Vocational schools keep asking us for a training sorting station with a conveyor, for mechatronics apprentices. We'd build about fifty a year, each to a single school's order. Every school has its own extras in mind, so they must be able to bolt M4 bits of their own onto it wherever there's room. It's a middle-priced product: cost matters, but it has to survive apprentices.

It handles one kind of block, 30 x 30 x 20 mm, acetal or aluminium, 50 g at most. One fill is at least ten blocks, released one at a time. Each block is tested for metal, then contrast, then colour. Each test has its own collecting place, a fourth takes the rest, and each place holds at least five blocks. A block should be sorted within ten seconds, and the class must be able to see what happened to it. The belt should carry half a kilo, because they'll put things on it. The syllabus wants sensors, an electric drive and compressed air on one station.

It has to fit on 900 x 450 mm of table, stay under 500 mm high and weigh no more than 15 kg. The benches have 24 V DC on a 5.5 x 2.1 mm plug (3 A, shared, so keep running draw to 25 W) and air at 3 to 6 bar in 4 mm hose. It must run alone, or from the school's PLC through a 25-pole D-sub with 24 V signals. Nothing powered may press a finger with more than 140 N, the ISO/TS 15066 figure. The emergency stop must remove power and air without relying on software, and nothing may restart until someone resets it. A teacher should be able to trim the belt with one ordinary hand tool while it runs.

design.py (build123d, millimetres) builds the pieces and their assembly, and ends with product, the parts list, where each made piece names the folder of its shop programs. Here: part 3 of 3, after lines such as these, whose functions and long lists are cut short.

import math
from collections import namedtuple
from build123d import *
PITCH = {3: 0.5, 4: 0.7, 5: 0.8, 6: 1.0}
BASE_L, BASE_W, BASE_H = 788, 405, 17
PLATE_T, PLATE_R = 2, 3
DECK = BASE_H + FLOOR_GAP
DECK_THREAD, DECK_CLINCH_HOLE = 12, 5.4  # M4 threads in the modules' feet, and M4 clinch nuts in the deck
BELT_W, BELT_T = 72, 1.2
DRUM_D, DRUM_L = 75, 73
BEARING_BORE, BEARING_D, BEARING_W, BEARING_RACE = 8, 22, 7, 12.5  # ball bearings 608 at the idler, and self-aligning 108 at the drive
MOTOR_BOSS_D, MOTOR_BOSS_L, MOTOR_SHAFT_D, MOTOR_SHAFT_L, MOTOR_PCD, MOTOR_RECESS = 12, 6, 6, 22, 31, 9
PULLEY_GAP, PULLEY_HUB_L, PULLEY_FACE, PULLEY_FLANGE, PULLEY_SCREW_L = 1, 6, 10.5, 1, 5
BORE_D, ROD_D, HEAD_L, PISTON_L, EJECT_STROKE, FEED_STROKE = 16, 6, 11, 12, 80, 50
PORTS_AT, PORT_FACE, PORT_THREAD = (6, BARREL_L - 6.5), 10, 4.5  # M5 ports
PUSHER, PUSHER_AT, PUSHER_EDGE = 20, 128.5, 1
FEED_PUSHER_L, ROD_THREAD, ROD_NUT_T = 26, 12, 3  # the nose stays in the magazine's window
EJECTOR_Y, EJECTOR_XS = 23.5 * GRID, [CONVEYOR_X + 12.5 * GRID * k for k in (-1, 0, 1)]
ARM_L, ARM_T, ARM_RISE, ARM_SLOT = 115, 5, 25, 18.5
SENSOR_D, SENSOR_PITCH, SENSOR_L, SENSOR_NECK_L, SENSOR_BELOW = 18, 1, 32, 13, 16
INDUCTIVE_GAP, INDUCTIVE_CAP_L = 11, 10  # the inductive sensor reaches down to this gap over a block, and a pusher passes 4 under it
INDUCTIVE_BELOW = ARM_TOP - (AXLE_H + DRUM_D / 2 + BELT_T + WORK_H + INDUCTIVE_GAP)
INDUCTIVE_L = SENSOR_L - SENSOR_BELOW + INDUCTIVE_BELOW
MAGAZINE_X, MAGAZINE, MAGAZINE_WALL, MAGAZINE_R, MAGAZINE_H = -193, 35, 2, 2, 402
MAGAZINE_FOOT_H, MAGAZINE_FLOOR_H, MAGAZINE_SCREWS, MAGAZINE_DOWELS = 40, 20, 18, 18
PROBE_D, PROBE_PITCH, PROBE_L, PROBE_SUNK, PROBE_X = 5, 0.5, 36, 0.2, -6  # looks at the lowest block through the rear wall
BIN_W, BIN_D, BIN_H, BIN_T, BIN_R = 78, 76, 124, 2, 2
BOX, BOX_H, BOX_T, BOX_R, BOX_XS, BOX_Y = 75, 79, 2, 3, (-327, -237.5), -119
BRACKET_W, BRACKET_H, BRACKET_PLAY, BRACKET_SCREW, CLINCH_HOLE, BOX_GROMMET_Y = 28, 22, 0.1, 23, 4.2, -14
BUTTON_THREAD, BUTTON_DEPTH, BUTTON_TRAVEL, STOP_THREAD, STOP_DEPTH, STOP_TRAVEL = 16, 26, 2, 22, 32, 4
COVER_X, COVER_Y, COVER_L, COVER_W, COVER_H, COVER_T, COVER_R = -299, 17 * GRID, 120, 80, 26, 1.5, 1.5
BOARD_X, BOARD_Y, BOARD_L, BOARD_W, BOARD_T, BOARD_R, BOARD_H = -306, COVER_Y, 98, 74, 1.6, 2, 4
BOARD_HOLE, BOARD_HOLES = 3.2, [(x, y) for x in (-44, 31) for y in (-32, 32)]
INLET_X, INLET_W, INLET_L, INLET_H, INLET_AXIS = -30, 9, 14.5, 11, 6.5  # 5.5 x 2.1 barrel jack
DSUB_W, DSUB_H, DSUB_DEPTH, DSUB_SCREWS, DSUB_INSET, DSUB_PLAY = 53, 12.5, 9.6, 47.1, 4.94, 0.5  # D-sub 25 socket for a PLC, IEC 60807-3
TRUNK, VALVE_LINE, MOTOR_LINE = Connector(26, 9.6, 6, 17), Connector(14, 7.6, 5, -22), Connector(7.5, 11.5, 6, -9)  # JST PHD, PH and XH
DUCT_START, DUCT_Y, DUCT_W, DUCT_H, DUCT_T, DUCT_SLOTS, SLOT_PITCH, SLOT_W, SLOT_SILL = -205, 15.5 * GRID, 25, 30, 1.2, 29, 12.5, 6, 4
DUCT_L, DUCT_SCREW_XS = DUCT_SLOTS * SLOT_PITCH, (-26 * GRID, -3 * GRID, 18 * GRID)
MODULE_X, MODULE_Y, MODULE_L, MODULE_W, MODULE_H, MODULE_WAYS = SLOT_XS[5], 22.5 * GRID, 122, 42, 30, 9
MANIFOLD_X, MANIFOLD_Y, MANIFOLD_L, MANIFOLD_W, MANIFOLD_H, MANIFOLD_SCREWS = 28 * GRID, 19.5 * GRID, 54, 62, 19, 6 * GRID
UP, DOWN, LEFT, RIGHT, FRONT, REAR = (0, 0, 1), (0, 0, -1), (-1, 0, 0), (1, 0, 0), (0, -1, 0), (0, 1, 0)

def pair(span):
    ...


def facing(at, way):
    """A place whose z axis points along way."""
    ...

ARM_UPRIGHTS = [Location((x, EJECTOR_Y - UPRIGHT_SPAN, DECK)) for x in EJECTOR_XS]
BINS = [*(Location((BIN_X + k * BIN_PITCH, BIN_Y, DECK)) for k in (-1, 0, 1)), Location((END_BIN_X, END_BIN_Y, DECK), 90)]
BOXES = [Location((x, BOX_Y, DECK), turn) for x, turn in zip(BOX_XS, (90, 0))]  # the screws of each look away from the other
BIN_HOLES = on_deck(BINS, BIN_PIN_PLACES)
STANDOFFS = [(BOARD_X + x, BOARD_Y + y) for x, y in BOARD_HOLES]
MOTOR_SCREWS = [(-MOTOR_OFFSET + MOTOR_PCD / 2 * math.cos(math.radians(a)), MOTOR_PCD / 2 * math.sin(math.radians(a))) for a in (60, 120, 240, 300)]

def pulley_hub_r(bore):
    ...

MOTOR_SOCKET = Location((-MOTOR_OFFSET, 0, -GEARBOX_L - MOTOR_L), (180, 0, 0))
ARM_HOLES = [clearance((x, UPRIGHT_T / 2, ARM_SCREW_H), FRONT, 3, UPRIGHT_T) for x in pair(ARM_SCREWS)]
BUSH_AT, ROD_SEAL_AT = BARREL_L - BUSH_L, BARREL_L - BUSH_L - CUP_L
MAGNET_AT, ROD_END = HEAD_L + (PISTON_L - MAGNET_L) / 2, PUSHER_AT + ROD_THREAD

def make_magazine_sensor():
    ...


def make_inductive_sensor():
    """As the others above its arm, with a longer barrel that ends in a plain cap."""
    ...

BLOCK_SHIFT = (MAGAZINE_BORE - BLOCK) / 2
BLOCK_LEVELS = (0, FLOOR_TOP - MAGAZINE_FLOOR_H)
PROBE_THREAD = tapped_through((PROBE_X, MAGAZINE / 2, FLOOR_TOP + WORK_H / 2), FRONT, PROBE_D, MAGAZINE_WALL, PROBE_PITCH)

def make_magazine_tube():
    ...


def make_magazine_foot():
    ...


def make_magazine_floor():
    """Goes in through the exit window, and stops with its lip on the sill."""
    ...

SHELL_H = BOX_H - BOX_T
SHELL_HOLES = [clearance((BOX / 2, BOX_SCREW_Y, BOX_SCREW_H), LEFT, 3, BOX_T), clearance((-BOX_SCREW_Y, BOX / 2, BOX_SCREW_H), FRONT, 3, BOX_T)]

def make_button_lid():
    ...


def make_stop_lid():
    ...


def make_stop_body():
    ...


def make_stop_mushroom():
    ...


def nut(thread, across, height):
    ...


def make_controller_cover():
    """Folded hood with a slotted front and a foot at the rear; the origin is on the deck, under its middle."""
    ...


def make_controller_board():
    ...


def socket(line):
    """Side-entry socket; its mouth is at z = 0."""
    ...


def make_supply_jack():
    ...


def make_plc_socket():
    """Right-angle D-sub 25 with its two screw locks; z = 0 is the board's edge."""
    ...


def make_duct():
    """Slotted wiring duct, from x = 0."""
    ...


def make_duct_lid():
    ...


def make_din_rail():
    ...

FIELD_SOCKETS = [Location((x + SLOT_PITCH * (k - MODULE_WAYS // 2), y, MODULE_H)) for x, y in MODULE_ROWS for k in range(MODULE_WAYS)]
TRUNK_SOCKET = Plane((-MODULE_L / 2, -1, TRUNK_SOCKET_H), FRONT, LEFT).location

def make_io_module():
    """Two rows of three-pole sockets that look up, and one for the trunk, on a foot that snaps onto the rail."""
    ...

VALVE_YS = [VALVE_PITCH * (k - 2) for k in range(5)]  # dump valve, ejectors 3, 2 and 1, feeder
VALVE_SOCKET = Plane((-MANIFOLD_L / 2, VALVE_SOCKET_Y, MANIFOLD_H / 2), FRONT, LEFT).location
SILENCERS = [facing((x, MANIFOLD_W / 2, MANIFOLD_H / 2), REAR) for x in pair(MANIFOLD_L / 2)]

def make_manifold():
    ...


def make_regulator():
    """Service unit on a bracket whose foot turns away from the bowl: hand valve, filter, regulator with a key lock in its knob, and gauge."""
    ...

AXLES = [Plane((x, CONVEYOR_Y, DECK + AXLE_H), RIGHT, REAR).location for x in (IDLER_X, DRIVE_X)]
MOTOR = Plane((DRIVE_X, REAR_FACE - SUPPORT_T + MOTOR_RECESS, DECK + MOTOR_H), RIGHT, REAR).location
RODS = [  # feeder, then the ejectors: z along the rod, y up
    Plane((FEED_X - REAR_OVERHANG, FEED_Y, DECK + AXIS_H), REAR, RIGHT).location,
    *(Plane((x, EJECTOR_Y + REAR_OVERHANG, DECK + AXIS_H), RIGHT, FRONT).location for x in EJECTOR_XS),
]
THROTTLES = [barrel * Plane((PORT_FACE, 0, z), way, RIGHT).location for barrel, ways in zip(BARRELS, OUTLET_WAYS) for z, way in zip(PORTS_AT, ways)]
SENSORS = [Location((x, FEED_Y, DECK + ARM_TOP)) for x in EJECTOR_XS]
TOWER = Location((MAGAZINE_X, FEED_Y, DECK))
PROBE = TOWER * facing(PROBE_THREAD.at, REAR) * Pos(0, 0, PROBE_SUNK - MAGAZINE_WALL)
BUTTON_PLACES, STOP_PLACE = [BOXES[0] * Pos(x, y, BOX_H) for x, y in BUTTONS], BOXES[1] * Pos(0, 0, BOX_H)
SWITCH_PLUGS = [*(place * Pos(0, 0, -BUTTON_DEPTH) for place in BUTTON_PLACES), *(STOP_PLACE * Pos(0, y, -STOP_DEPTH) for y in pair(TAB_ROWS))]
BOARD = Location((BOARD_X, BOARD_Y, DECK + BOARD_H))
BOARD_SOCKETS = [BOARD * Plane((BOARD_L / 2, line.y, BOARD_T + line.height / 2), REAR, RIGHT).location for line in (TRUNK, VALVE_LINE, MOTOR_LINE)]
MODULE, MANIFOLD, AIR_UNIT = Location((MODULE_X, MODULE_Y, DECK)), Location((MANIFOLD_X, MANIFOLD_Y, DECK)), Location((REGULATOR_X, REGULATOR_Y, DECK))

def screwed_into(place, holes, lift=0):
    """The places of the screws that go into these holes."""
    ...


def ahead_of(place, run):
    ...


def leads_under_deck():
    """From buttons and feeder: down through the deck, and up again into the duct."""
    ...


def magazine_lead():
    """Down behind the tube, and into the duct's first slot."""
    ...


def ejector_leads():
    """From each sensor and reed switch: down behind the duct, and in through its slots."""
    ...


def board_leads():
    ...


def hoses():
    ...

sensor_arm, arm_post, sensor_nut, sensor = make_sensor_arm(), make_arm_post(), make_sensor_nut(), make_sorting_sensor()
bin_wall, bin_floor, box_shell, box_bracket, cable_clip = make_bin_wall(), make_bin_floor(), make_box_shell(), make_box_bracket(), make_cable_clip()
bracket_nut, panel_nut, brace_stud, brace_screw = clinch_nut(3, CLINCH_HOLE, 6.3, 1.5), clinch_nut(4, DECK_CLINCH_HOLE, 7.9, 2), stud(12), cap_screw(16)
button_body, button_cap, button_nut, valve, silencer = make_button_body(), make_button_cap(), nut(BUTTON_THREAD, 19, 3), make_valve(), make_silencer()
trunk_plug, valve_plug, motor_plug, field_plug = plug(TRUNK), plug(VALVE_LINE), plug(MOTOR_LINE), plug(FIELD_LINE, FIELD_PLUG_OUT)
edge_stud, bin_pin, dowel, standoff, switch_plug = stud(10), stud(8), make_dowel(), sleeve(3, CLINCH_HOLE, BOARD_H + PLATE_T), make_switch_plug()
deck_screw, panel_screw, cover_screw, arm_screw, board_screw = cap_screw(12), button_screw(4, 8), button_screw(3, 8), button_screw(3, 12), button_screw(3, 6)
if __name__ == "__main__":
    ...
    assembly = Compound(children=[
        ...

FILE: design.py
        *[place * arm_screw for stand in ARM_UPRIGHTS for place in screwed_into(stand, ARM_HOLES)],  # Arm screw
        *[place * seat * sensor_nut for place in SENSORS for seat in (Location(), facing((0, 0, -ARM_T), DOWN))],  # Sensor nut
        SENSORS[0] * Pos(0, 0, -INDUCTIVE_BELOW) * make_inductive_sensor(),  # Metal sensor-1
        SENSORS[1] * Pos(0, 0, -SENSOR_BELOW) * sensor,  # Contrast sensor-1
        SENSORS[2] * Pos(0, 0, -SENSOR_BELOW) * sensor,  # Colour sensor-1

        TOWER * make_magazine_tube(),  # Magazine tube-1
        TOWER * Pos(0, BLOCK_SHIFT, BLOCK_LEVELS[0]) * make_magazine_foot(),  # Magazine foot-1
        TOWER * Pos(0, BLOCK_SHIFT, BLOCK_LEVELS[1]) * make_magazine_floor(),  # Magazine floor-1
        PROBE * make_magazine_sensor(),  # Magazine sensor-1
        PROBE * Pos(0, 0, MAGAZINE_WALL - PROBE_SUNK) * nut(PROBE_D, 8, 2.5),  # Lock nut-1

        *[place * bin_wall for place in BINS],  # Bin wall
        *[place * bin_floor for place in BINS],  # Bin floor
        *[facing((x, y, DECK + BIN_T), DOWN) * bin_pin for x, y in BIN_HOLES],  # Bin pin

        *[box * box_shell for box in BOXES],  # Box shell
        BOXES[0] * Pos(0, 0, SHELL_H) * make_button_lid(),  # Button lid-1
        BOXES[1] * Pos(0, 0, SHELL_H) * make_stop_lid(),  # Stop lid-1
        *[box * box_bracket for box in BOXES],  # Box bracket
        *[box * facing(hole.at, hole.way) * Pos(0, 0, 2 * BOX_T + BRACKET_PLAY) * bracket_nut for box in BOXES for hole in SHELL_HOLES],  # Bracket nut
        *[place * button_body for place in BUTTON_PLACES],  # Button body
        *[place * button_cap for place in BUTTON_PLACES],  # Button cap
        *[place * facing((0, 0, -BOX_T), DOWN) * button_nut for place in BUTTON_PLACES],  # Button nut
        STOP_PLACE * make_stop_body(),  # Stop body-1
        STOP_PLACE * make_stop_mushroom(),  # Stop mushroom-1
        STOP_PLACE * facing((0, 0, -BOX_T), DOWN) * nut(STOP_THREAD, 27, 4),  # Stop nut-1
        *[place * switch_plug for place in SWITCH_PLUGS],  # Switch plug

        Location((COVER_X, COVER_Y, DECK)) * make_controller_cover(),  # Controller cover-1
        *[Location((x, y, DECK - PLATE_T)) * standoff for x, y in STANDOFFS],  # Standoff
        BOARD * make_controller_board(),  # Controller board-1
        *[BOARD * Pos(x, y, BOARD_T) * board_screw for x, y in BOARD_HOLES],  # Board screw
        BOARD * Pos(INLET_X, BOARD_W / 2 + 1, BOARD_T) * make_supply_jack(),  # Supply jack-1
        BOARD * Plane((-BOARD_L / 2, 0, BOARD_T + DSUB_H / 2), FRONT, LEFT).location * make_plc_socket(),  # PLC socket-1
        BOARD_SOCKETS[0] * socket(TRUNK),  # Trunk socket-1
        BOARD_SOCKETS[1] * socket(VALVE_LINE),  # Valve socket-1
        BOARD_SOCKETS[2] * socket(MOTOR_LINE),  # Motor socket-1
        *[place * trunk_plug for place in (BOARD_SOCKETS[0], MODULE * TRUNK_SOCKET)],  # Trunk plug
        *[place * valve_plug for place in (BOARD_SOCKETS[1], MANIFOLD * VALVE_SOCKET)],  # Valve plug
        *[place * motor_plug for place in (BOARD_SOCKETS[2], MOTOR * MOTOR_SOCKET)],  # Motor plug
        *[MODULE * place * field_plug for place in FIELD_SOCKETS],  # Field plug
        MODULE * make_din_rail(),  # DIN rail-1
        MODULE * make_io_module(),  # IO module-1
        Location((DUCT_START, DUCT_Y, DECK)) * make_duct(),  # Duct-1
        Location((DUCT_START, DUCT_Y, DECK + DUCT_H)) * make_duct_lid(),  # Duct lid-1
        MANIFOLD * make_manifold(),  # Manifold-1
        MANIFOLD * Pos(0, VALVE_YS[0], MANIFOLD_H) * valve,  # Dump valve-1
        *[MANIFOLD * Pos(0, y, MANIFOLD_H) * valve for y in VALVE_YS[1:]],  # Valve
        *[MANIFOLD * place * silencer for place in SILENCERS],  # Silencer
        AIR_UNIT * make_regulator(),  # Filter regulator-1
    ])

    def copies(piece, *numbers):
        return [f"{piece}-{k}" for k in numbers]

    def upto(piece, last, first=1):
        return copies(piece, *range(first, last + 1))

    def put(what, way=None, travel=30):
        return {"put": what, "from": way, "travel": travel} if way else {"put": what}

    def group(name, *steps):
        return {"group": name, "steps": list(steps)}

    def made(folder, material, finish):
        return {"folder": folder, "material": material, "finish": finish}

    def unit(name, finish, material, grams, *threads):
        return {"bought": name, "finish": finish, "material": material, "grams": grams, **({"threads": list(threads)} if threads else {})}

    def thread(male, d, pitch, start, end):
        return {"male": male, "d": d, "pitch": pitch, "from": list(start), "to": list(end)}

    def hub_thread(bore):
        return thread(False, 3, PITCH[3], (pulley_hub_r(bore), 0, PULLEY_HUB_L / 2), (bore / 2, 0, PULLEY_HUB_L / 2))

    def foot_threads(span, depth):
        return [thread(False, 4, PITCH[4], (0, y, 0), (0, y, depth)) for y in pair(span)]

    def slide(name, body, place, axis, travel, **words):
        return {"name": name, "type": "slide", "on": "frame", "moves": body, "at": place.position, "axis": axis, "range": [0, travel], **words}

    BLUE, PALE, GREY, BLACK = "#1b4a96 paint", "#c4c7cb plastic", "#a3a7ad plastic", "black plastic"
    BAR, SHEET, SECTION = "aluminium 6061-T6", "aluminium 5052-H32", "aluminium 6063-T6"
    CYLINDER = "double-acting round pneumatic cylinder, bore 16, stroke 80 (50 with stop tube), magnetic piston, 6 bar"
    GEARMOTOR = "DC gear motor 37 mm, 24 V 12 W, 100:1, 50 rpm, 0.5 N m"
    SELF_ALIGNING = "self-aligning ball bearing 108, 8 x 22 x 7, 3 degrees"
    BUTTON, STOP = "push button 16 mm, 1 NO, 24 V 1 A", "emergency stop button 22 mm, twist release, 2 NC, 24 V 3 A"
    VALVES, DUCT = "valve terminal, four 5/2 solenoid valves and a 3/2 soft-start and dump valve, 24 V 1 W each", "slotted wiring duct 25 x 30 with clip-on lid"
    port = [thread(False, 5, 0.8, (PORT_FACE, 0, z), (PORT_FACE - PORT_THREAD - 0.5, 0, z)) for z in PORTS_AT]
    exhausts = [thread(False, 5, PITCH[5], place.position, ahead_of(place, -6)) for place in SILENCERS]
    sensor_thread = thread(True, SENSOR_D, SENSOR_PITCH, (0, 0, 0), (0, 0, SENSOR_L))
    AXES = ["feeder", "ejector 1", "ejector 2", "ejector 3"]
    KEYS = ["start button", "halt button", "reset button", "step button"]
    pushers = ["Feed pusher-1", *upto("Eject pusher", 3)]
    sensors = ["Metal sensor-1", "Contrast sensor-1", "Colour sensor-1"]
    pistons = [[f"Piston rod-{k}", f"Piston magnet-{k}", *copies("Piston seal", 2 * k - 1, 2 * k)] for k in (1, 2, 3, 4)]
    pistons[0] += ["Stop tube-1", "Piston magnet-5"]
    noses = [["Pusher tail-1", pushers[0]], *([copy] for copy in pushers[1:])]
    bearings = [[f"{name} outer ring-{k}", f"{name} inner ring-{k}"] for name in ("Bearing", "Drive bearing") for k in (1, 2)]
    supports = ["Front idler support-1", "Rear idler support-1", "Front drive support-1", "Rear drive support-1"]

    BELT_SPEED, ROD_SPEED, RUN_ON = 150, 250, 30  # degrees and mm a second; degrees
    BELT_STEP = round(math.degrees((EJECTOR_XS[1] - EJECTOR_XS[0]) / (DRUM_D / 2 + BELT_T)))

    def feed_cycle(start):
        stroke = FEED_STROKE / ROD_SPEED
        return [
            {"move": {"feeder": FEED_STROKE, "belt": start + stroke * BELT_SPEED}, "seconds": stroke, "steady": True},
            {"move": {"feeder": 0, "belt": start + 2 * stroke * BELT_SPEED}, "seconds": stroke, "steady": True},
            {"move": {"belt": start + BELT_STEP}, "seconds": BELT_STEP / BELT_SPEED - 2 * stroke, "steady": True},
        ]

    def cylinder_steps(k, rear, front, stands, ahead, aside):
        """A cylinder slides into its two dowelled uprights, and gets its switches, throttles and nose."""
        back, outward = [-v for v in ahead], tuple(ahead_of(THROTTLES[2 * k - 2], 1) - THROTTLES[2 * k - 2].position)
        return [
            put([f"Cylinder barrel-{k}", f"Cylinder head-{k}", f"Rod bush-{k}", f"Rod seal-{k}", *pistons[k - 1]]),
            *(group(f"upright {n}", put([copy]), put([f"Dowel-{n + 2}"], DOWN, 12)) for n, copy in zip(stands, (rear, front))),
            put([f"@upright {stands[0]}"], back, 40),
            put([f"@upright {stands[1]}"], ahead, 60),
            put(copies("Barrel screw", *stands), UP),
            put([f"Reed switch-{2 * k - 1}"], ahead, 20),
            put([f"Reed switch-{2 * k}"], back, 20),
            put(copies("Reed screw", *stands), aside, 10),
            put(copies("Flow control", 2 * k - 1, 2 * k), outward, 15),
            put([f"Rod nut-{k}"], ahead),
            put(noses[k - 1][:1], ahead),
        ]

    def ejector_steps(k):
        """An ejector is built aside, set on its dowels, and screwed down before the next."""
        build = [
            *cylinder_steps(k + 1, f"Upright-{k + 2}", f"Arm upright-{k}", (k + 2, k + 5), FRONT, LEFT),
            group(f"arm {k}", put([f"Arm post-{k}"]), put([f"Sensor arm-{k}"], UP)),
            put([f"@arm {k}"], UP, 50),
            put(copies("Arm screw", 2 * k - 1, 2 * k), REAR, 15),
            put([f"Sensor nut-{2 * k - 1}"], UP),
            put([sensors[k - 1]], UP, 40),
            put([f"Sensor nut-{2 * k}"], DOWN, 30),
        ]
        return [group(f"ejector {k}", *build), put([f"@ejector {k}"], UP, 60), put(copies("Brace screw", 2 * k + 5, 2 * k + 6, 2 * k + 11, 2 * k + 12), DOWN)]

    def guide_steps(*numbers):
        return [put(copies(piece, *numbers), DOWN) for piece in ("Slide washer", "Wave washer", "Guide screw")]

    product = {
        "name": "Training sorting station",
        "yearly": 50,
        "pieces": {
            "Base plate": made("base_plate", "mild steel S235", BLUE),
            "Edge rail": made("edge_rail", SECTION, "#d0d2d6 paint"),
            "Feeder brace": made("feeder_brace", BAR, "aluminium"),
            "Ejector brace": made("ejector_brace", BAR, "aluminium"),
            "Front idler support": made("front_idler_support", BAR, BLUE),
            "Rear idler support": made("rear_idler_support", BAR, BLUE),
            "Front drive support": made("front_drive_support", BAR, BLUE),
            "Rear drive support": made("rear_drive_support", BAR, BLUE),
            "Front rail": made("front_rail", BAR, BLUE),
            "Rear rail": made("rear_rail", BAR, BLUE),
            "Bed": made("bed", "stainless steel 304", "stainless steel"),
            "Spacer": made("spacer", BAR, "aluminium"),
            "Drum": made("drum", BAR, "aluminium"),

            "Idler shaft": made("idler_shaft", "stainless steel 303", "stainless steel"),
            "Drive shaft": made("drive_shaft", "stainless steel 303", "stainless steel"),
            "Drive guard": made("drive_guard", "PA12", "#1b4a96 plastic"),
            "Nip guard": made("nip_guard", "stainless steel 304", "stainless steel"),
            "Upright": made("upright", BAR, BLUE),
            "Arm upright": made("arm_upright", BAR, BLUE),
            "Feed pusher": made("feed_pusher", "acetal (POM)", GREY),
            "Pusher tail": made("pusher_tail", "stainless steel 304", "stainless steel"),
            "Eject pusher": made("eject_pusher", "acetal (POM)", GREY),
            "Sensor arm": made("sensor_arm", "structural steel S355", BLUE),
            "Arm post": made("arm_post", "structural steel S355", BLUE),
            "Sensor nut": made("sensor_nut", BAR, BLUE),
            "Magazine tube": {**made("magazine_tube", SECTION, BLUE), "threads": [thread(False, PROBE_D, PROBE_PITCH, PROBE_THREAD.at, Vector(PROBE_THREAD.at) - (0, MAGAZINE_WALL, 0))]},
            "Magazine foot": made("magazine_foot", BAR, "aluminium"),
            "Magazine floor": made("magazine_floor", "acetal (POM)", BLACK),
            "Bin wall": made("bin_wall", SHEET, BLUE),
            "Bin floor": made("bin_floor", SHEET, BLUE),
            "Box shell": made("box_shell", SECTION, BLUE),
            "Button lid": made("button_lid", SHEET, BLUE),
            "Stop lid": made("stop_lid", SHEET, BLUE),
            "Box bracket": made("box_bracket", SHEET, "aluminium"),
            "Controller cover": made("controller_cover", SHEET, BLUE),
            "Controller board": made("controller_board", "FR4", "green plastic"),

            "Conveyor belt": unit("endless polyurethane conveyor belt 72 x 1.2 x 983", "#a9adb0 plastic", "TPU", 100),
            "Drive belt": unit("timing belt HTD 210-5M-9", "black rubber", "rubber CR", 7),
            "Large pulley": unit("timing pulley HTD 5M, 24 teeth, bore 8, no flanges", "aluminium", BAR, 34, hub_thread(BEARING_BORE)),
            "Small pulley": unit("timing pulley HTD 5M, 12 teeth, bore 6", "aluminium", BAR, 9, hub_thread(MOTOR_SHAFT_D)),
            "Gearmotor": unit(GEARMOTOR, "zinc steel", "steel", 195, *(thread(False, 3, 0.5, (x, y, 0), (x, y, -5)) for x, y in MOTOR_SCREWS)),
            "Motor shaft": unit(GEARMOTOR, "steel", "steel", 8),
            "Bearing outer ring": {"bought": "BEARING 608"},
            "Bearing inner ring": {"bought": "BEARING 608"},
            "Drive bearing outer ring": unit(SELF_ALIGNING, "steel", "bearing steel 100Cr6", 10),
            "Drive bearing inner ring": unit(SELF_ALIGNING, "steel", "bearing steel 100Cr6", 4),
            "Cylinder barrel": unit(CYLINDER, PALE, BAR, 56, port[0]),
            "Cylinder head": unit(CYLINDER, PALE, BAR, 12, port[1]),
            "Rod bush": unit(CYLINDER, "bronze", "sintered bronze", 1),
            "Rod seal": unit(CYLINDER, "black rubber", "rubber NBR", 0.1),
            "Piston rod": unit(CYLINDER, "stainless steel", "stainless steel 303", 32, thread(True, ROD_D, 1, (0, 0, ROD_END), (0, 0, PUSHER_AT - 6))),
            "Piston seal": unit(CYLINDER, "black rubber", "rubber NBR", 0.3),
            "Piston magnet": unit(CYLINDER, "dark grey plastic", "ferrite", 1.5),
            "Stop tube": unit(CYLINDER, "aluminium", BAR, 11),
            "Flow control": unit("one-way flow control, M5 banjo, 4 mm push-in", "#14233f plastic", "brass", 8, thread(True, 5, 0.8, (0, 0, 0), (0, 0, 0.5 - PORT_THREAD))),
            "Reed switch": unit("reed switch for cylinders, round 4 x 25, NO, 2 mT, 24 V 0.5 A", "nickel", "brass", 2),
            "Metal sensor": unit("inductive sensor M18 x 1, non-flush, range 15 mm on all metals (factor 1), PNP, 24 V 15 mA", "#8f8d8a plastic", "brass", 48,
                                 thread(True, SENSOR_D, SENSOR_PITCH, (0, 0, INDUCTIVE_CAP_L), (0, 0, INDUCTIVE_L))),
            "Contrast sensor": unit("photoelectric contrast sensor M18 x 1, range 40 mm, PNP, 24 V 20 mA", "#8f8d8a plastic", "brass", 40, sensor_thread),
            "Colour sensor": unit("photoelectric colour sensor M18 x 1, range 40 mm, PNP, 24 V 20 mA", "#8f8d8a plastic", "brass", 40, sensor_thread),
            "Magazine sensor": unit("diffuse photoelectric sensor M5 x 0.5, range 20 mm on white and 4 on black, PNP, 24 V 15 mA", "nickel", "brass", 4, thread(True, PROBE_D, PROBE_PITCH, (0, 0, 0), (0, 0, PROBE_L))),
            "Button body": unit(BUTTON, PALE, "PA6", 10, thread(True, BUTTON_THREAD, 1, (0, 0, 0), (0, 0, -12))),
            "Button cap": unit(BUTTON, PALE, "PA6", 2),
            "Button nut": unit("panel nut M16 x 1", "nickel", "brass", 3, thread(False, BUTTON_THREAD, 1, (0, 0, 0), (0, 0, 3))),
            "Stop body": unit(STOP, "#9b9c9c plastic", "PA6", 28, thread(True, STOP_THREAD, 1, (0, 0, 0), (0, 0, -12))),
            "Stop mushroom": unit(STOP, "#c22a2c plastic", "PA6", 8),
            "Stop nut": unit("panel nut M22 x 1", BLACK, "PA6", 2, thread(False, STOP_THREAD, 1, (0, 0, 0), (0, 0, 4))),
            "Manifold": unit(VALVES, "aluminium", BAR, 150, *foot_threads(MANIFOLD_SCREWS, DECK_THREAD), *exhausts),
            "Valve": unit(VALVES, "light grey plastic", "PBT-GF30", 35),
            "Dump valve": unit(VALVES, "dark grey plastic", "PBT-GF30", 35),
            "Silencer": unit("sintered silencer M5", "bronze", "sintered bronze", 2, thread(True, 5, 0.8, (0, 0, 0), (0, 0, -4))),
            "Filter regulator": unit("filter regulator G1/8, 0.5 to 7 bar, relieving, with key lock, gauge, hand shut-off valve, bracket and push-in fittings", "dark grey plastic", BAR, 160),
            "IO module": unit("passive I/O terminal module for DIN rail, 18 three-pole sockets, 24 V 2 A", "#3d8a55 plastic", "PA6", 110),
            "DIN rail": unit("top-hat rail 35 x 7.5", "zinc steel", "steel", 42),
            "Duct": unit(DUCT, "grey plastic", "PVC", 34),
            "Duct lid": unit(DUCT, "grey plastic", "PVC", 20),
            "Supply jack": unit("barrel jack 5.5 x 2.1 for boards, 24 V 5 A", BLACK, "PBT-GF30", 2),
            "PLC socket": unit("D-sub socket for boards, 25 poles, right angle, 3 A", "nickel", "PBT-GF30", 14),
            "Trunk socket": unit("socket JST PHD, 24 poles, 3 A", "white plastic", "PA6", 2),
            "Valve socket": unit("socket JST PH, 6 poles, 2 A", "white plastic", "PA6", 0.6),
            "Motor socket": unit("socket JST XH, 2 poles, 3 A", "white plastic", "PA6", 0.4),
            "Trunk plug": unit("keyed plug JST PHD, 24 poles, 3 A", "white plastic", "PA6", 2),
            "Valve plug": unit("keyed plug JST PH, 6 poles, 2 A", "white plastic", "PA6", 0.6),
            "Motor plug": unit("keyed plug JST XH, 2 poles, 3 A", "white plastic", "PA6", 0.4),
            "Field plug": unit("keyed plug, 3 poles, 2 A", "#3d8a55 plastic", "PA6", 1),
            "Switch plug": unit("plug for two 2.8 mm tabs, 3 A", "white plastic", "PA6", 0.6),
            "Foot": unit("rubber foot 12 x 14 with M4 insert", "black rubber", "rubber NR", 3, thread(False, 4, 0.7, (0, 0, 0), (0, 0, -8))),
            "Grommet": unit("rubber grommet for a 16 mm hole", "black rubber", "rubber EPDM", 1),
            "Cable clip": unit("self-adhesive cable clip, 14 x 9.5 inside", "white plastic", "PA6", 1),
            "Guide screw": unit("shoulder screw M4, shoulder 5 x 4", "blackened steel", "steel", 3, thread(True, 4, PITCH[4], (0, 0, 0), (0, 0, -8))),
            "Slide washer": unit("polyamide washer 5.3 x 12 x 1.2", "white plastic", "PA6", 0.1),

            "Edge stud": {"bought": "STUD M4x10", "finish": BLUE},
            "Brace stud": {"bought": "STUD M4x12", "finish": BLUE},
            "Bin pin": {"bought": "STUD M4x8"},
            "Standoff": {"bought": "STANDOFF M3x6"},
            "Bracket nut": {"bought": "CLINCH M3"},
            "Panel nut": {"bought": "CLINCH M4"},
            "Brace screw": {"bought": "ISO4762 M4x16"},
            "Deck screw": {"bought": "ISO4762 M4x12"},
            "Panel screw": {"bought": "ISO7380 M4x8"},
            "Cover screw": {"bought": "ISO7380 M3x8", "finish": "zinc steel"},
            "Arm screw": {"bought": "ISO7380 M3x12", "finish": "blackened steel"},
            "Board screw": {"bought": "ISO7380 M3x6"},
            "Tongue screw": {"bought": "ISO10642 M4x10"},
            "Spacer screw": {"bought": "ISO10642 M4x20", "finish": "blackened steel"},
            "Motor screw": {"bought": "ISO7380 M3x10"},
            "Jack screw": {"bought": "ISO4026 M5x20"},  # with a polyamide locking patch, DIN 267-28
            "Drum screw": {"bought": "ISO4026 M5x12"},
            "Pulley screw": {"bought": "ISO4026 M3x5"},
            "Barrel screw": {"bought": "ISO4026 M4x10", "finish": "zinc steel"},
            "Reed screw": {"bought": "ISO4026 M3x6"},  # with a nylon tip
            "Dowel": {"bought": "ISO2338 4x16"},
            "Deck nut": {"bought": "ISO4032 M4"},
            "Foot nut": {"bought": "ISO4035 M4"},
            "Rod nut": {"bought": "ISO4035 M6"},
            "Lock nut": {"bought": "ISO4035 M5x0.5"},
            "Motor washer": {"bought": "ISO7089 M3"},
            "Wave washer": {"bought": "DIN137 M5"},
        },
        "bodies": {
            "frame": ["Base plate-1"],
            "drive drum": ["Drive shaft-1", "Drum-2", "Drum screw-2", "Large pulley-1", "Pulley screw-1", *copies("Drive bearing inner ring", 1, 2)],
            "idler drum": ["Idler shaft-1", "Drum-1", "Drum screw-1", *copies("Bearing inner ring", 1, 2)],
            "motor shaft": ["Motor shaft-1", "Small pulley-1", "Pulley screw-2"],
            **{f"{name} rod": [*pistons[k], f"Rod nut-{k + 1}", *noses[k]] for k, name in enumerate(AXES)},
            **{f"{name} cap": [f"Button cap-{k + 1}"] for k, name in enumerate(KEYS)},
            "mushroom": ["Stop mushroom-1"],
        },
        "joins": [
            *([copy, "Base plate-1", "press"] for copy in upto("Edge stud", 8) + upto("Brace stud", 2) + upto("Panel nut", 9) + upto("Standoff", 4)),
            *([f"Bin pin-{k}", f"Bin floor-{(k + 1) // 2}", "press"] for k in range(1, 9)),
            *([copy, foot, "press"] for copy, foot in zip(upto("Dowel", 10), ["Magazine foot-1"] * 2 + upto("Upright", 5) + upto("Arm upright", 3))),
            *([f"Bracket nut-{k}", f"Box bracket-{(k + 1) // 2}", "press"] for k in (1, 2, 3, 4)),
            *([inner, part, "press"] for (_, inner), part in zip(bearings, ["Idler shaft-1"] * 2 + ["Drive shaft-1"] * 2)),
            *([f"Bin floor-{k}", f"Bin wall-{k}", "weld"] for k in (1, 2, 3, 4)),  # TIG, ground flush
            *([f"Sensor arm-{k}", f"Arm post-{k}", "weld"] for k in (1, 2, 3)),  # TIG, through the whole section, ground flush
            *([f"Bin floor-{k}", "Base plate-1", "rests"] for k in (1, 2, 3, 4)),
            ["Button lid-1", "Box shell-1", "weld"], ["Stop lid-1", "Box shell-2", "weld"],  # TIG, ground flush
            *([copy, "Base plate-1", "glue"] for copy in upto("Cable clip", 4)),  # by their own adhesive pads
            *([screw, hub, "glue"] for screw, hub in zip(upto("Drum screw", 2) + upto("Pulley screw", 2), [*upto("Drum", 2), "Large pulley-1", "Small pulley-1"])),  # medium thread locker
            *([f"{name}-1", "Controller board-1", "solder"] for name in ("Supply jack", "PLC socket", "Trunk socket", "Valve socket", "Motor socket")),
            *([f"{name} plug-1", f"{name} socket-1", "press"] for name in ("Trunk", "Valve", "Motor")),
            ["Trunk plug-2", "IO module-1", "press"], ["Valve plug-2", "Manifold-1", "press"], ["Motor plug-2", "Gearmotor-1", "press"],
            *([copy, "IO module-1", "press"] for copy in upto("Field plug", 2 * MODULE_WAYS)),
            *([copy, switch, "press"] for copy, switch in zip(upto("Switch plug", 6), upto("Button body", 4) + ["Stop body-1"] * 2)),
            ["IO module-1", "DIN rail-1", "snap"],
            ["Stop tube-1", "Piston rod-1", "press"],
            *([f"Rod bush-{k}", f"Cylinder head-{k}", "press"] for k in (1, 2, 3, 4)),
        ],
        "joints": [
            {"name": "belt", "type": "hinge", "on": "frame", "moves": "drive drum", "at": AXLES[1].position, "axis": REAR},
            {"name": "idler", "type": "hinge", "on": "frame", "moves": "idler drum", "at": AXLES[0].position, "axis": REAR},
            {"name": "motor", "type": "hinge", "on": "frame", "moves": "motor shaft", "at": MOTOR.position, "axis": REAR},
            *(slide(name, f"{name} rod", RODS[k] * Pos(0, 0, BUSH_AT), FRONT if k else RIGHT, EJECT_STROKE if k else FEED_STROKE) for k, name in enumerate(AXES)),
            *(slide(name, f"{name} cap", BUTTON_PLACES[k], DOWN, BUTTON_TRAVEL, holds_by=[f"Button body-{k + 1}", f"Button cap-{k + 1}"]) for k, name in enumerate(KEYS)),
            slide("emergency stop", "mushroom", STOP_PLACE, DOWN, STOP_TRAVEL, holds_by=["Stop body-1", "Stop mushroom-1"]),
        ],
        "stops": [
            *({"joint": name, "at": 0, "between": [f"Piston rod-{k + 1}", f"Cylinder barrel-{k + 1}"]} for k, name in enumerate(AXES)),
            {"joint": "feeder", "at": FEED_STROKE, "between": ["Stop tube-1", "Cylinder head-1"]},
            *({"joint": AXES[k], "at": EJECT_STROKE, "between": [f"Piston rod-{k + 1}", f"Cylinder head-{k + 1}"]} for k in (1, 2, 3)),
            *({"joint": name, "at": at, "between": [f"Button cap-{k + 1}", f"Button body-{k + 1}"]} for k, name in enumerate(KEYS) for at in (0, BUTTON_TRAVEL)),
            *({"joint": "emergency stop", "at": at, "between": ["Stop mushroom-1", "Stop body-1"]} for at in (0, STOP_TRAVEL)),
        ],
        "couples": [
            {"follows": "motor", "drive": "belt", "between": ["Small pulley-1", "Large pulley-1"], "belt": "Drive belt-1"},
            {"follows": "idler", "drive": "belt", "between": ["Drum-1", "Drum-2"], "belt": "Conveyor belt-1"},
        ],
        # The cylinders' ratings are those at 6 bar. The instructor sets 3.5 bar on the gauge and locks the regulator with its key:
        # a pusher then gives 70 N, half of the 140 N that ISO/TS 15066 allows on a finger.
        # The belt runs during each feed stroke, and the feeder's throttle is set to 200 mm/s at least, so that the last block too clears the idler's curve.
        # The belt halts, with the block centred under its sensor, before an ejector fires. The controller counts, and stops feeding at six blocks in a bin.
        "drives": [
            {"joint": "belt", "by": ["Gearmotor-1", "Motor shaft-1"], "rated": 0.95, "peak": 2.5, "speed": BELT_SPEED, "brake": False},
            *({"joint": name, "by": [f"Cylinder barrel-{k + 1}", f"Piston rod-{k + 1}"], "rated": 100, "peak": 120, "speed": ROD_SPEED, "brake": False} for k, name in enumerate(AXES)),
        ],
        "tools": [{"on": pushers[k], "at": (RODS[k] * Pos(0, 0, PUSHER_AT + (PUSHER if k else FEED_PUSHER_L))).position, "payload_kg": 0.05} for k in range(4)],
        "carries": [{"on": ["Bed-1"], "newtons": 5}],
        # Supply: an external 24 V, 3 A unit at the jack, behind F1 (1.1 A, trips at 2.2) and a series diode. All three fuses are PTCs, and reset themselves.
        # Air: 3 to 6 bar at the filter regulator's inlet.
        # 24 V field rail, 0.15 A, behind F3 (0.25 A, trips at 0.5): by the trunk and the I/O module, the stop contacts and their relay coils, and the four sensors,
        #   eight reed switches and four buttons, each on a divided input of U1.
        # 5 V rail from U2, 20 mA: microcontroller U1.
        # 24 V drive rail through relays K1 and K2 in series:
        #   motor, 0.5 A rated and 1.5 A at stall: F2 (0.55 A, trips at 1.1), transistor Q1, motor lead (2 x 0.25 mm2), gearmotor;
        #   valves, 0.2 A: transistors Q2 to Q6, valve lead (6 x 0.25 mm2), four 5/2 valves and the soft-start and dump valve.
        # Stop button: one NC contact in each relay's coil circuit, by two leads and the trunk; either cuts all five drives and vents the air. Each relay holds
        #   itself by its second contact, and pulls in again only on a fresh press of the reset button, without U1. U1 reads the rail and both relays' rest contacts.
        # PLC socket: the 16 inputs and the stop's state go out, and the 6 outputs come in, all at 24 V; U1 lets its outputs go while a PLC is plugged in.
        "cables": [*leads_under_deck(), magazine_lead(), *ejector_leads(), *board_leads(), *hoses()],
        "order": [
            put(["Base plate-1"]),  # on trestles, with both faces free: one arm holds each module while the other drives its screws
            put(upto("Edge stud", 8) + upto("Brace stud", 2), UP),
            put(upto("Standoff", 4) + upto("Panel nut", 9), DOWN),
            put(upto("Edge rail", 2) + ["Feeder brace-1"], DOWN),
            put(upto("Deck nut", 6) + upto("Foot", 4), DOWN),
            put(copies("Panel screw", 14, 15), UP),
            put(upto("Foot nut", 2), DOWN),
            put(copies("Foot", 5, 6) + upto("Cable clip", 4), DOWN),
            put(upto("Grommet", 5), UP),

            group("front side", put([supports[0]]), put(["Front rail-1"], REAR), put(copies("Tongue screw", 1, 2), REAR)),
            group("front drive", put([supports[2]]), put(["Jack screw-1"], RIGHT, 70)),
            group("rear drive", put([supports[3]]), put(["Jack screw-2"], RIGHT, 70),
                  put(["Gearmotor-1", "Motor shaft-1"], FRONT), put(upto("Motor washer", 4), REAR), put(upto("Motor screw", 4), REAR), put(["Motor plug-2"], FRONT, 10)),
            group("idler drum", put(["Drum-1"]), put(["Idler shaft-1"], FRONT, 100), put(["Drum screw-1"], RIGHT, 40), put(bearings[0], FRONT), put(bearings[1], REAR)),
            group("drive drum", put(["Drum-2"]), put(["Drive shaft-1"], FRONT, 120), put(["Drum screw-2"], RIGHT, 40), put(bearings[2], FRONT), put(bearings[3], REAR, 40)),
            group("bed", put(["Bed-1"]), put(upto("Spacer", 3), DOWN)),
            group("rear side", put([supports[1]]), put(["Rear rail-1"], FRONT), put(copies("Tongue screw", 3, 4), FRONT), put(["@bed"], FRONT), put(upto("Spacer screw", 6, 4), REAR)),
            put(["@rear side"], UP), put(copies("Deck screw", 2, 4), DOWN),
            put(["@rear drive"], RIGHT), *guide_steps(2, 4),
            put(["@drive drum"], FRONT, 40), put(["@idler drum"], FRONT), put(["Conveyor belt-1"], FRONT, 100),
            put(["@front side"], FRONT), put(upto("Spacer screw", 3), FRONT), put(copies("Deck screw", 1, 3), DOWN),
            put(["@front drive"], FRONT), *guide_steps(1, 3),
            put(["Large pulley-1", "Small pulley-1"], REAR), put(upto("Pulley screw", 2), RIGHT, 10), {"put": ["Drive belt-1"], "in_place": "wound"},
            put(["Drive guard-1"], REAR), put(copies("Cover screw", 1, 2), REAR),
            put(["Nip guard-1"], LEFT, 50), put(copies("Cover screw", 11, 12), LEFT),
            put(["Nip guard-2"], RIGHT, 50), put(copies("Cover screw", 13, 14), RIGHT),

            group("feeder", *cylinder_steps(1, "Upright-1", "Upright-2", (1, 2), RIGHT, REAR)),
            put(["@feeder"], UP), put(upto("Brace screw", 6, 3), DOWN),
            group("magazine foot", put(["Magazine foot-1"]), put(upto("Dowel", 2), DOWN, 12)),
            group("magazine", put(["Magazine tube-1"]), {"put": ["Magazine floor-1"], "path": [[0, 0, MAGAZINE_FLOOR_H + 0.5], [MAGAZINE + 5, 0, 0]]}, put(["@magazine foot"], DOWN, 50),
                  put(upto("Cover screw", 6, 3), REAR), put(["Magazine sensor-1"], REAR), put(["Lock nut-1"], REAR, 40)),
            put(["@magazine"], UP), put(upto("Brace screw", 2), DOWN),
            put([pushers[0]], RIGHT, 70),  # through both windows, which hold it while the rod is screwed in

            put(["DIN rail-1", "Duct-1"], UP),
            put(["Ejector brace-1"], DOWN),
            put([*upto("Panel screw", 13, 10), "Panel screw-7"], UP, 40),
            put(["IO module-1"], UP),
            put(["Trunk plug-2"], LEFT, 10),
            group("valves", put(["Manifold-1", "Dump valve-1", *upto("Valve", 4)]), put(upto("Silencer", 2), REAR), put(["Valve plug-2"], LEFT, 10)),
            put(["@valves"], UP), put(copies("Deck screw", 5, 6), DOWN),
            put(["Filter regulator-1"], UP), put(copies("Panel screw", 8, 9), UP),
            *(step for k in (1, 2, 3) for step in ejector_steps(k)),

            group("board", put(["Controller board-1"]), put(["Supply jack-1", "PLC socket-1", "Trunk socket-1", "Valve socket-1", "Motor socket-1"], UP)),
            put(["@board"], UP),
            put(upto("Board screw", 4), UP),
            put(["Trunk plug-1", "Valve plug-1", "Motor plug-1"], RIGHT, 10),
            put(["Controller cover-1"], UP),

            group("bracket 1", put(["Box bracket-1"]), put(["Bracket nut-1"], FRONT, 10), put(["Bracket nut-2"], RIGHT, 10)),
            group("bracket 2", put(["Box bracket-2"]), put(["Bracket nut-3"], LEFT, 10), put(["Bracket nut-4"], FRONT, 10)),
            put(["@bracket 1"], UP),
            put(["@bracket 2"], UP),
            put(upto("Panel screw", 6), UP),
            group("button box", put(["Box shell-1"]), put(["Button lid-1"], UP),
                  *(put([f"Button body-{k}", f"Button cap-{k}"], UP, 40) for k in (1, 2, 3, 4)), put(upto("Button nut", 4), DOWN, 80), put(upto("Switch plug", 4), DOWN, 60)),
            group("stop box", put(["Box shell-2"]), put(["Stop lid-1"], UP), put(["Stop body-1", "Stop mushroom-1"], UP, 45), put(["Stop nut-1"], DOWN, 80),
                  put(copies("Switch plug", 5, 6), DOWN, 60)),
            put(["@button box"], UP),
            put(["@stop box"], UP),
            put(copies("Cover screw", 7, 10), REAR, 10),
            put(["Cover screw-8"], LEFT, 10),
            put(["Cover screw-9"], RIGHT, 10),
            put(upto("Field plug", 2 * MODULE_WAYS), UP, 15),
            {"put": ["Duct lid-1"], "path": [[0, 0, 10], [-DUCT_L, 0, 0]]},

            *(group(f"bin {k}", put([f"Bin floor-{k}"]), put(copies("Bin pin", 2 * k - 1, 2 * k), UP), put([f"Bin wall-{k}"], UP, 80)) for k in (1, 2, 3, 4)),
            *(put([f"@bin {k}"], UP) for k in (1, 2, 3, 4)),
        ],
        "show": [
            *({"move": {name: at}, "seconds": 0.1} for name in ("reset button", "start button") for at in (BUTTON_TRAVEL, 0)),
            *(step for k in range(3) for step in feed_cycle(k * BELT_STEP)),
            {"move": {"belt": 3 * BELT_STEP + RUN_ON}, "seconds": RUN_ON / BELT_SPEED, "steady": True},
            *({"move": {name: at}, "seconds": 0.4} for name in AXES[1:] for at in (EJECT_STROKE, 0)),
        ],
        "spec": {
            "size": [BASE_L, BASE_W, DECK + MAGAZINE_H],
            "grams": 13500,
            "volts": 24,
            "watts": 25,
        },
    }
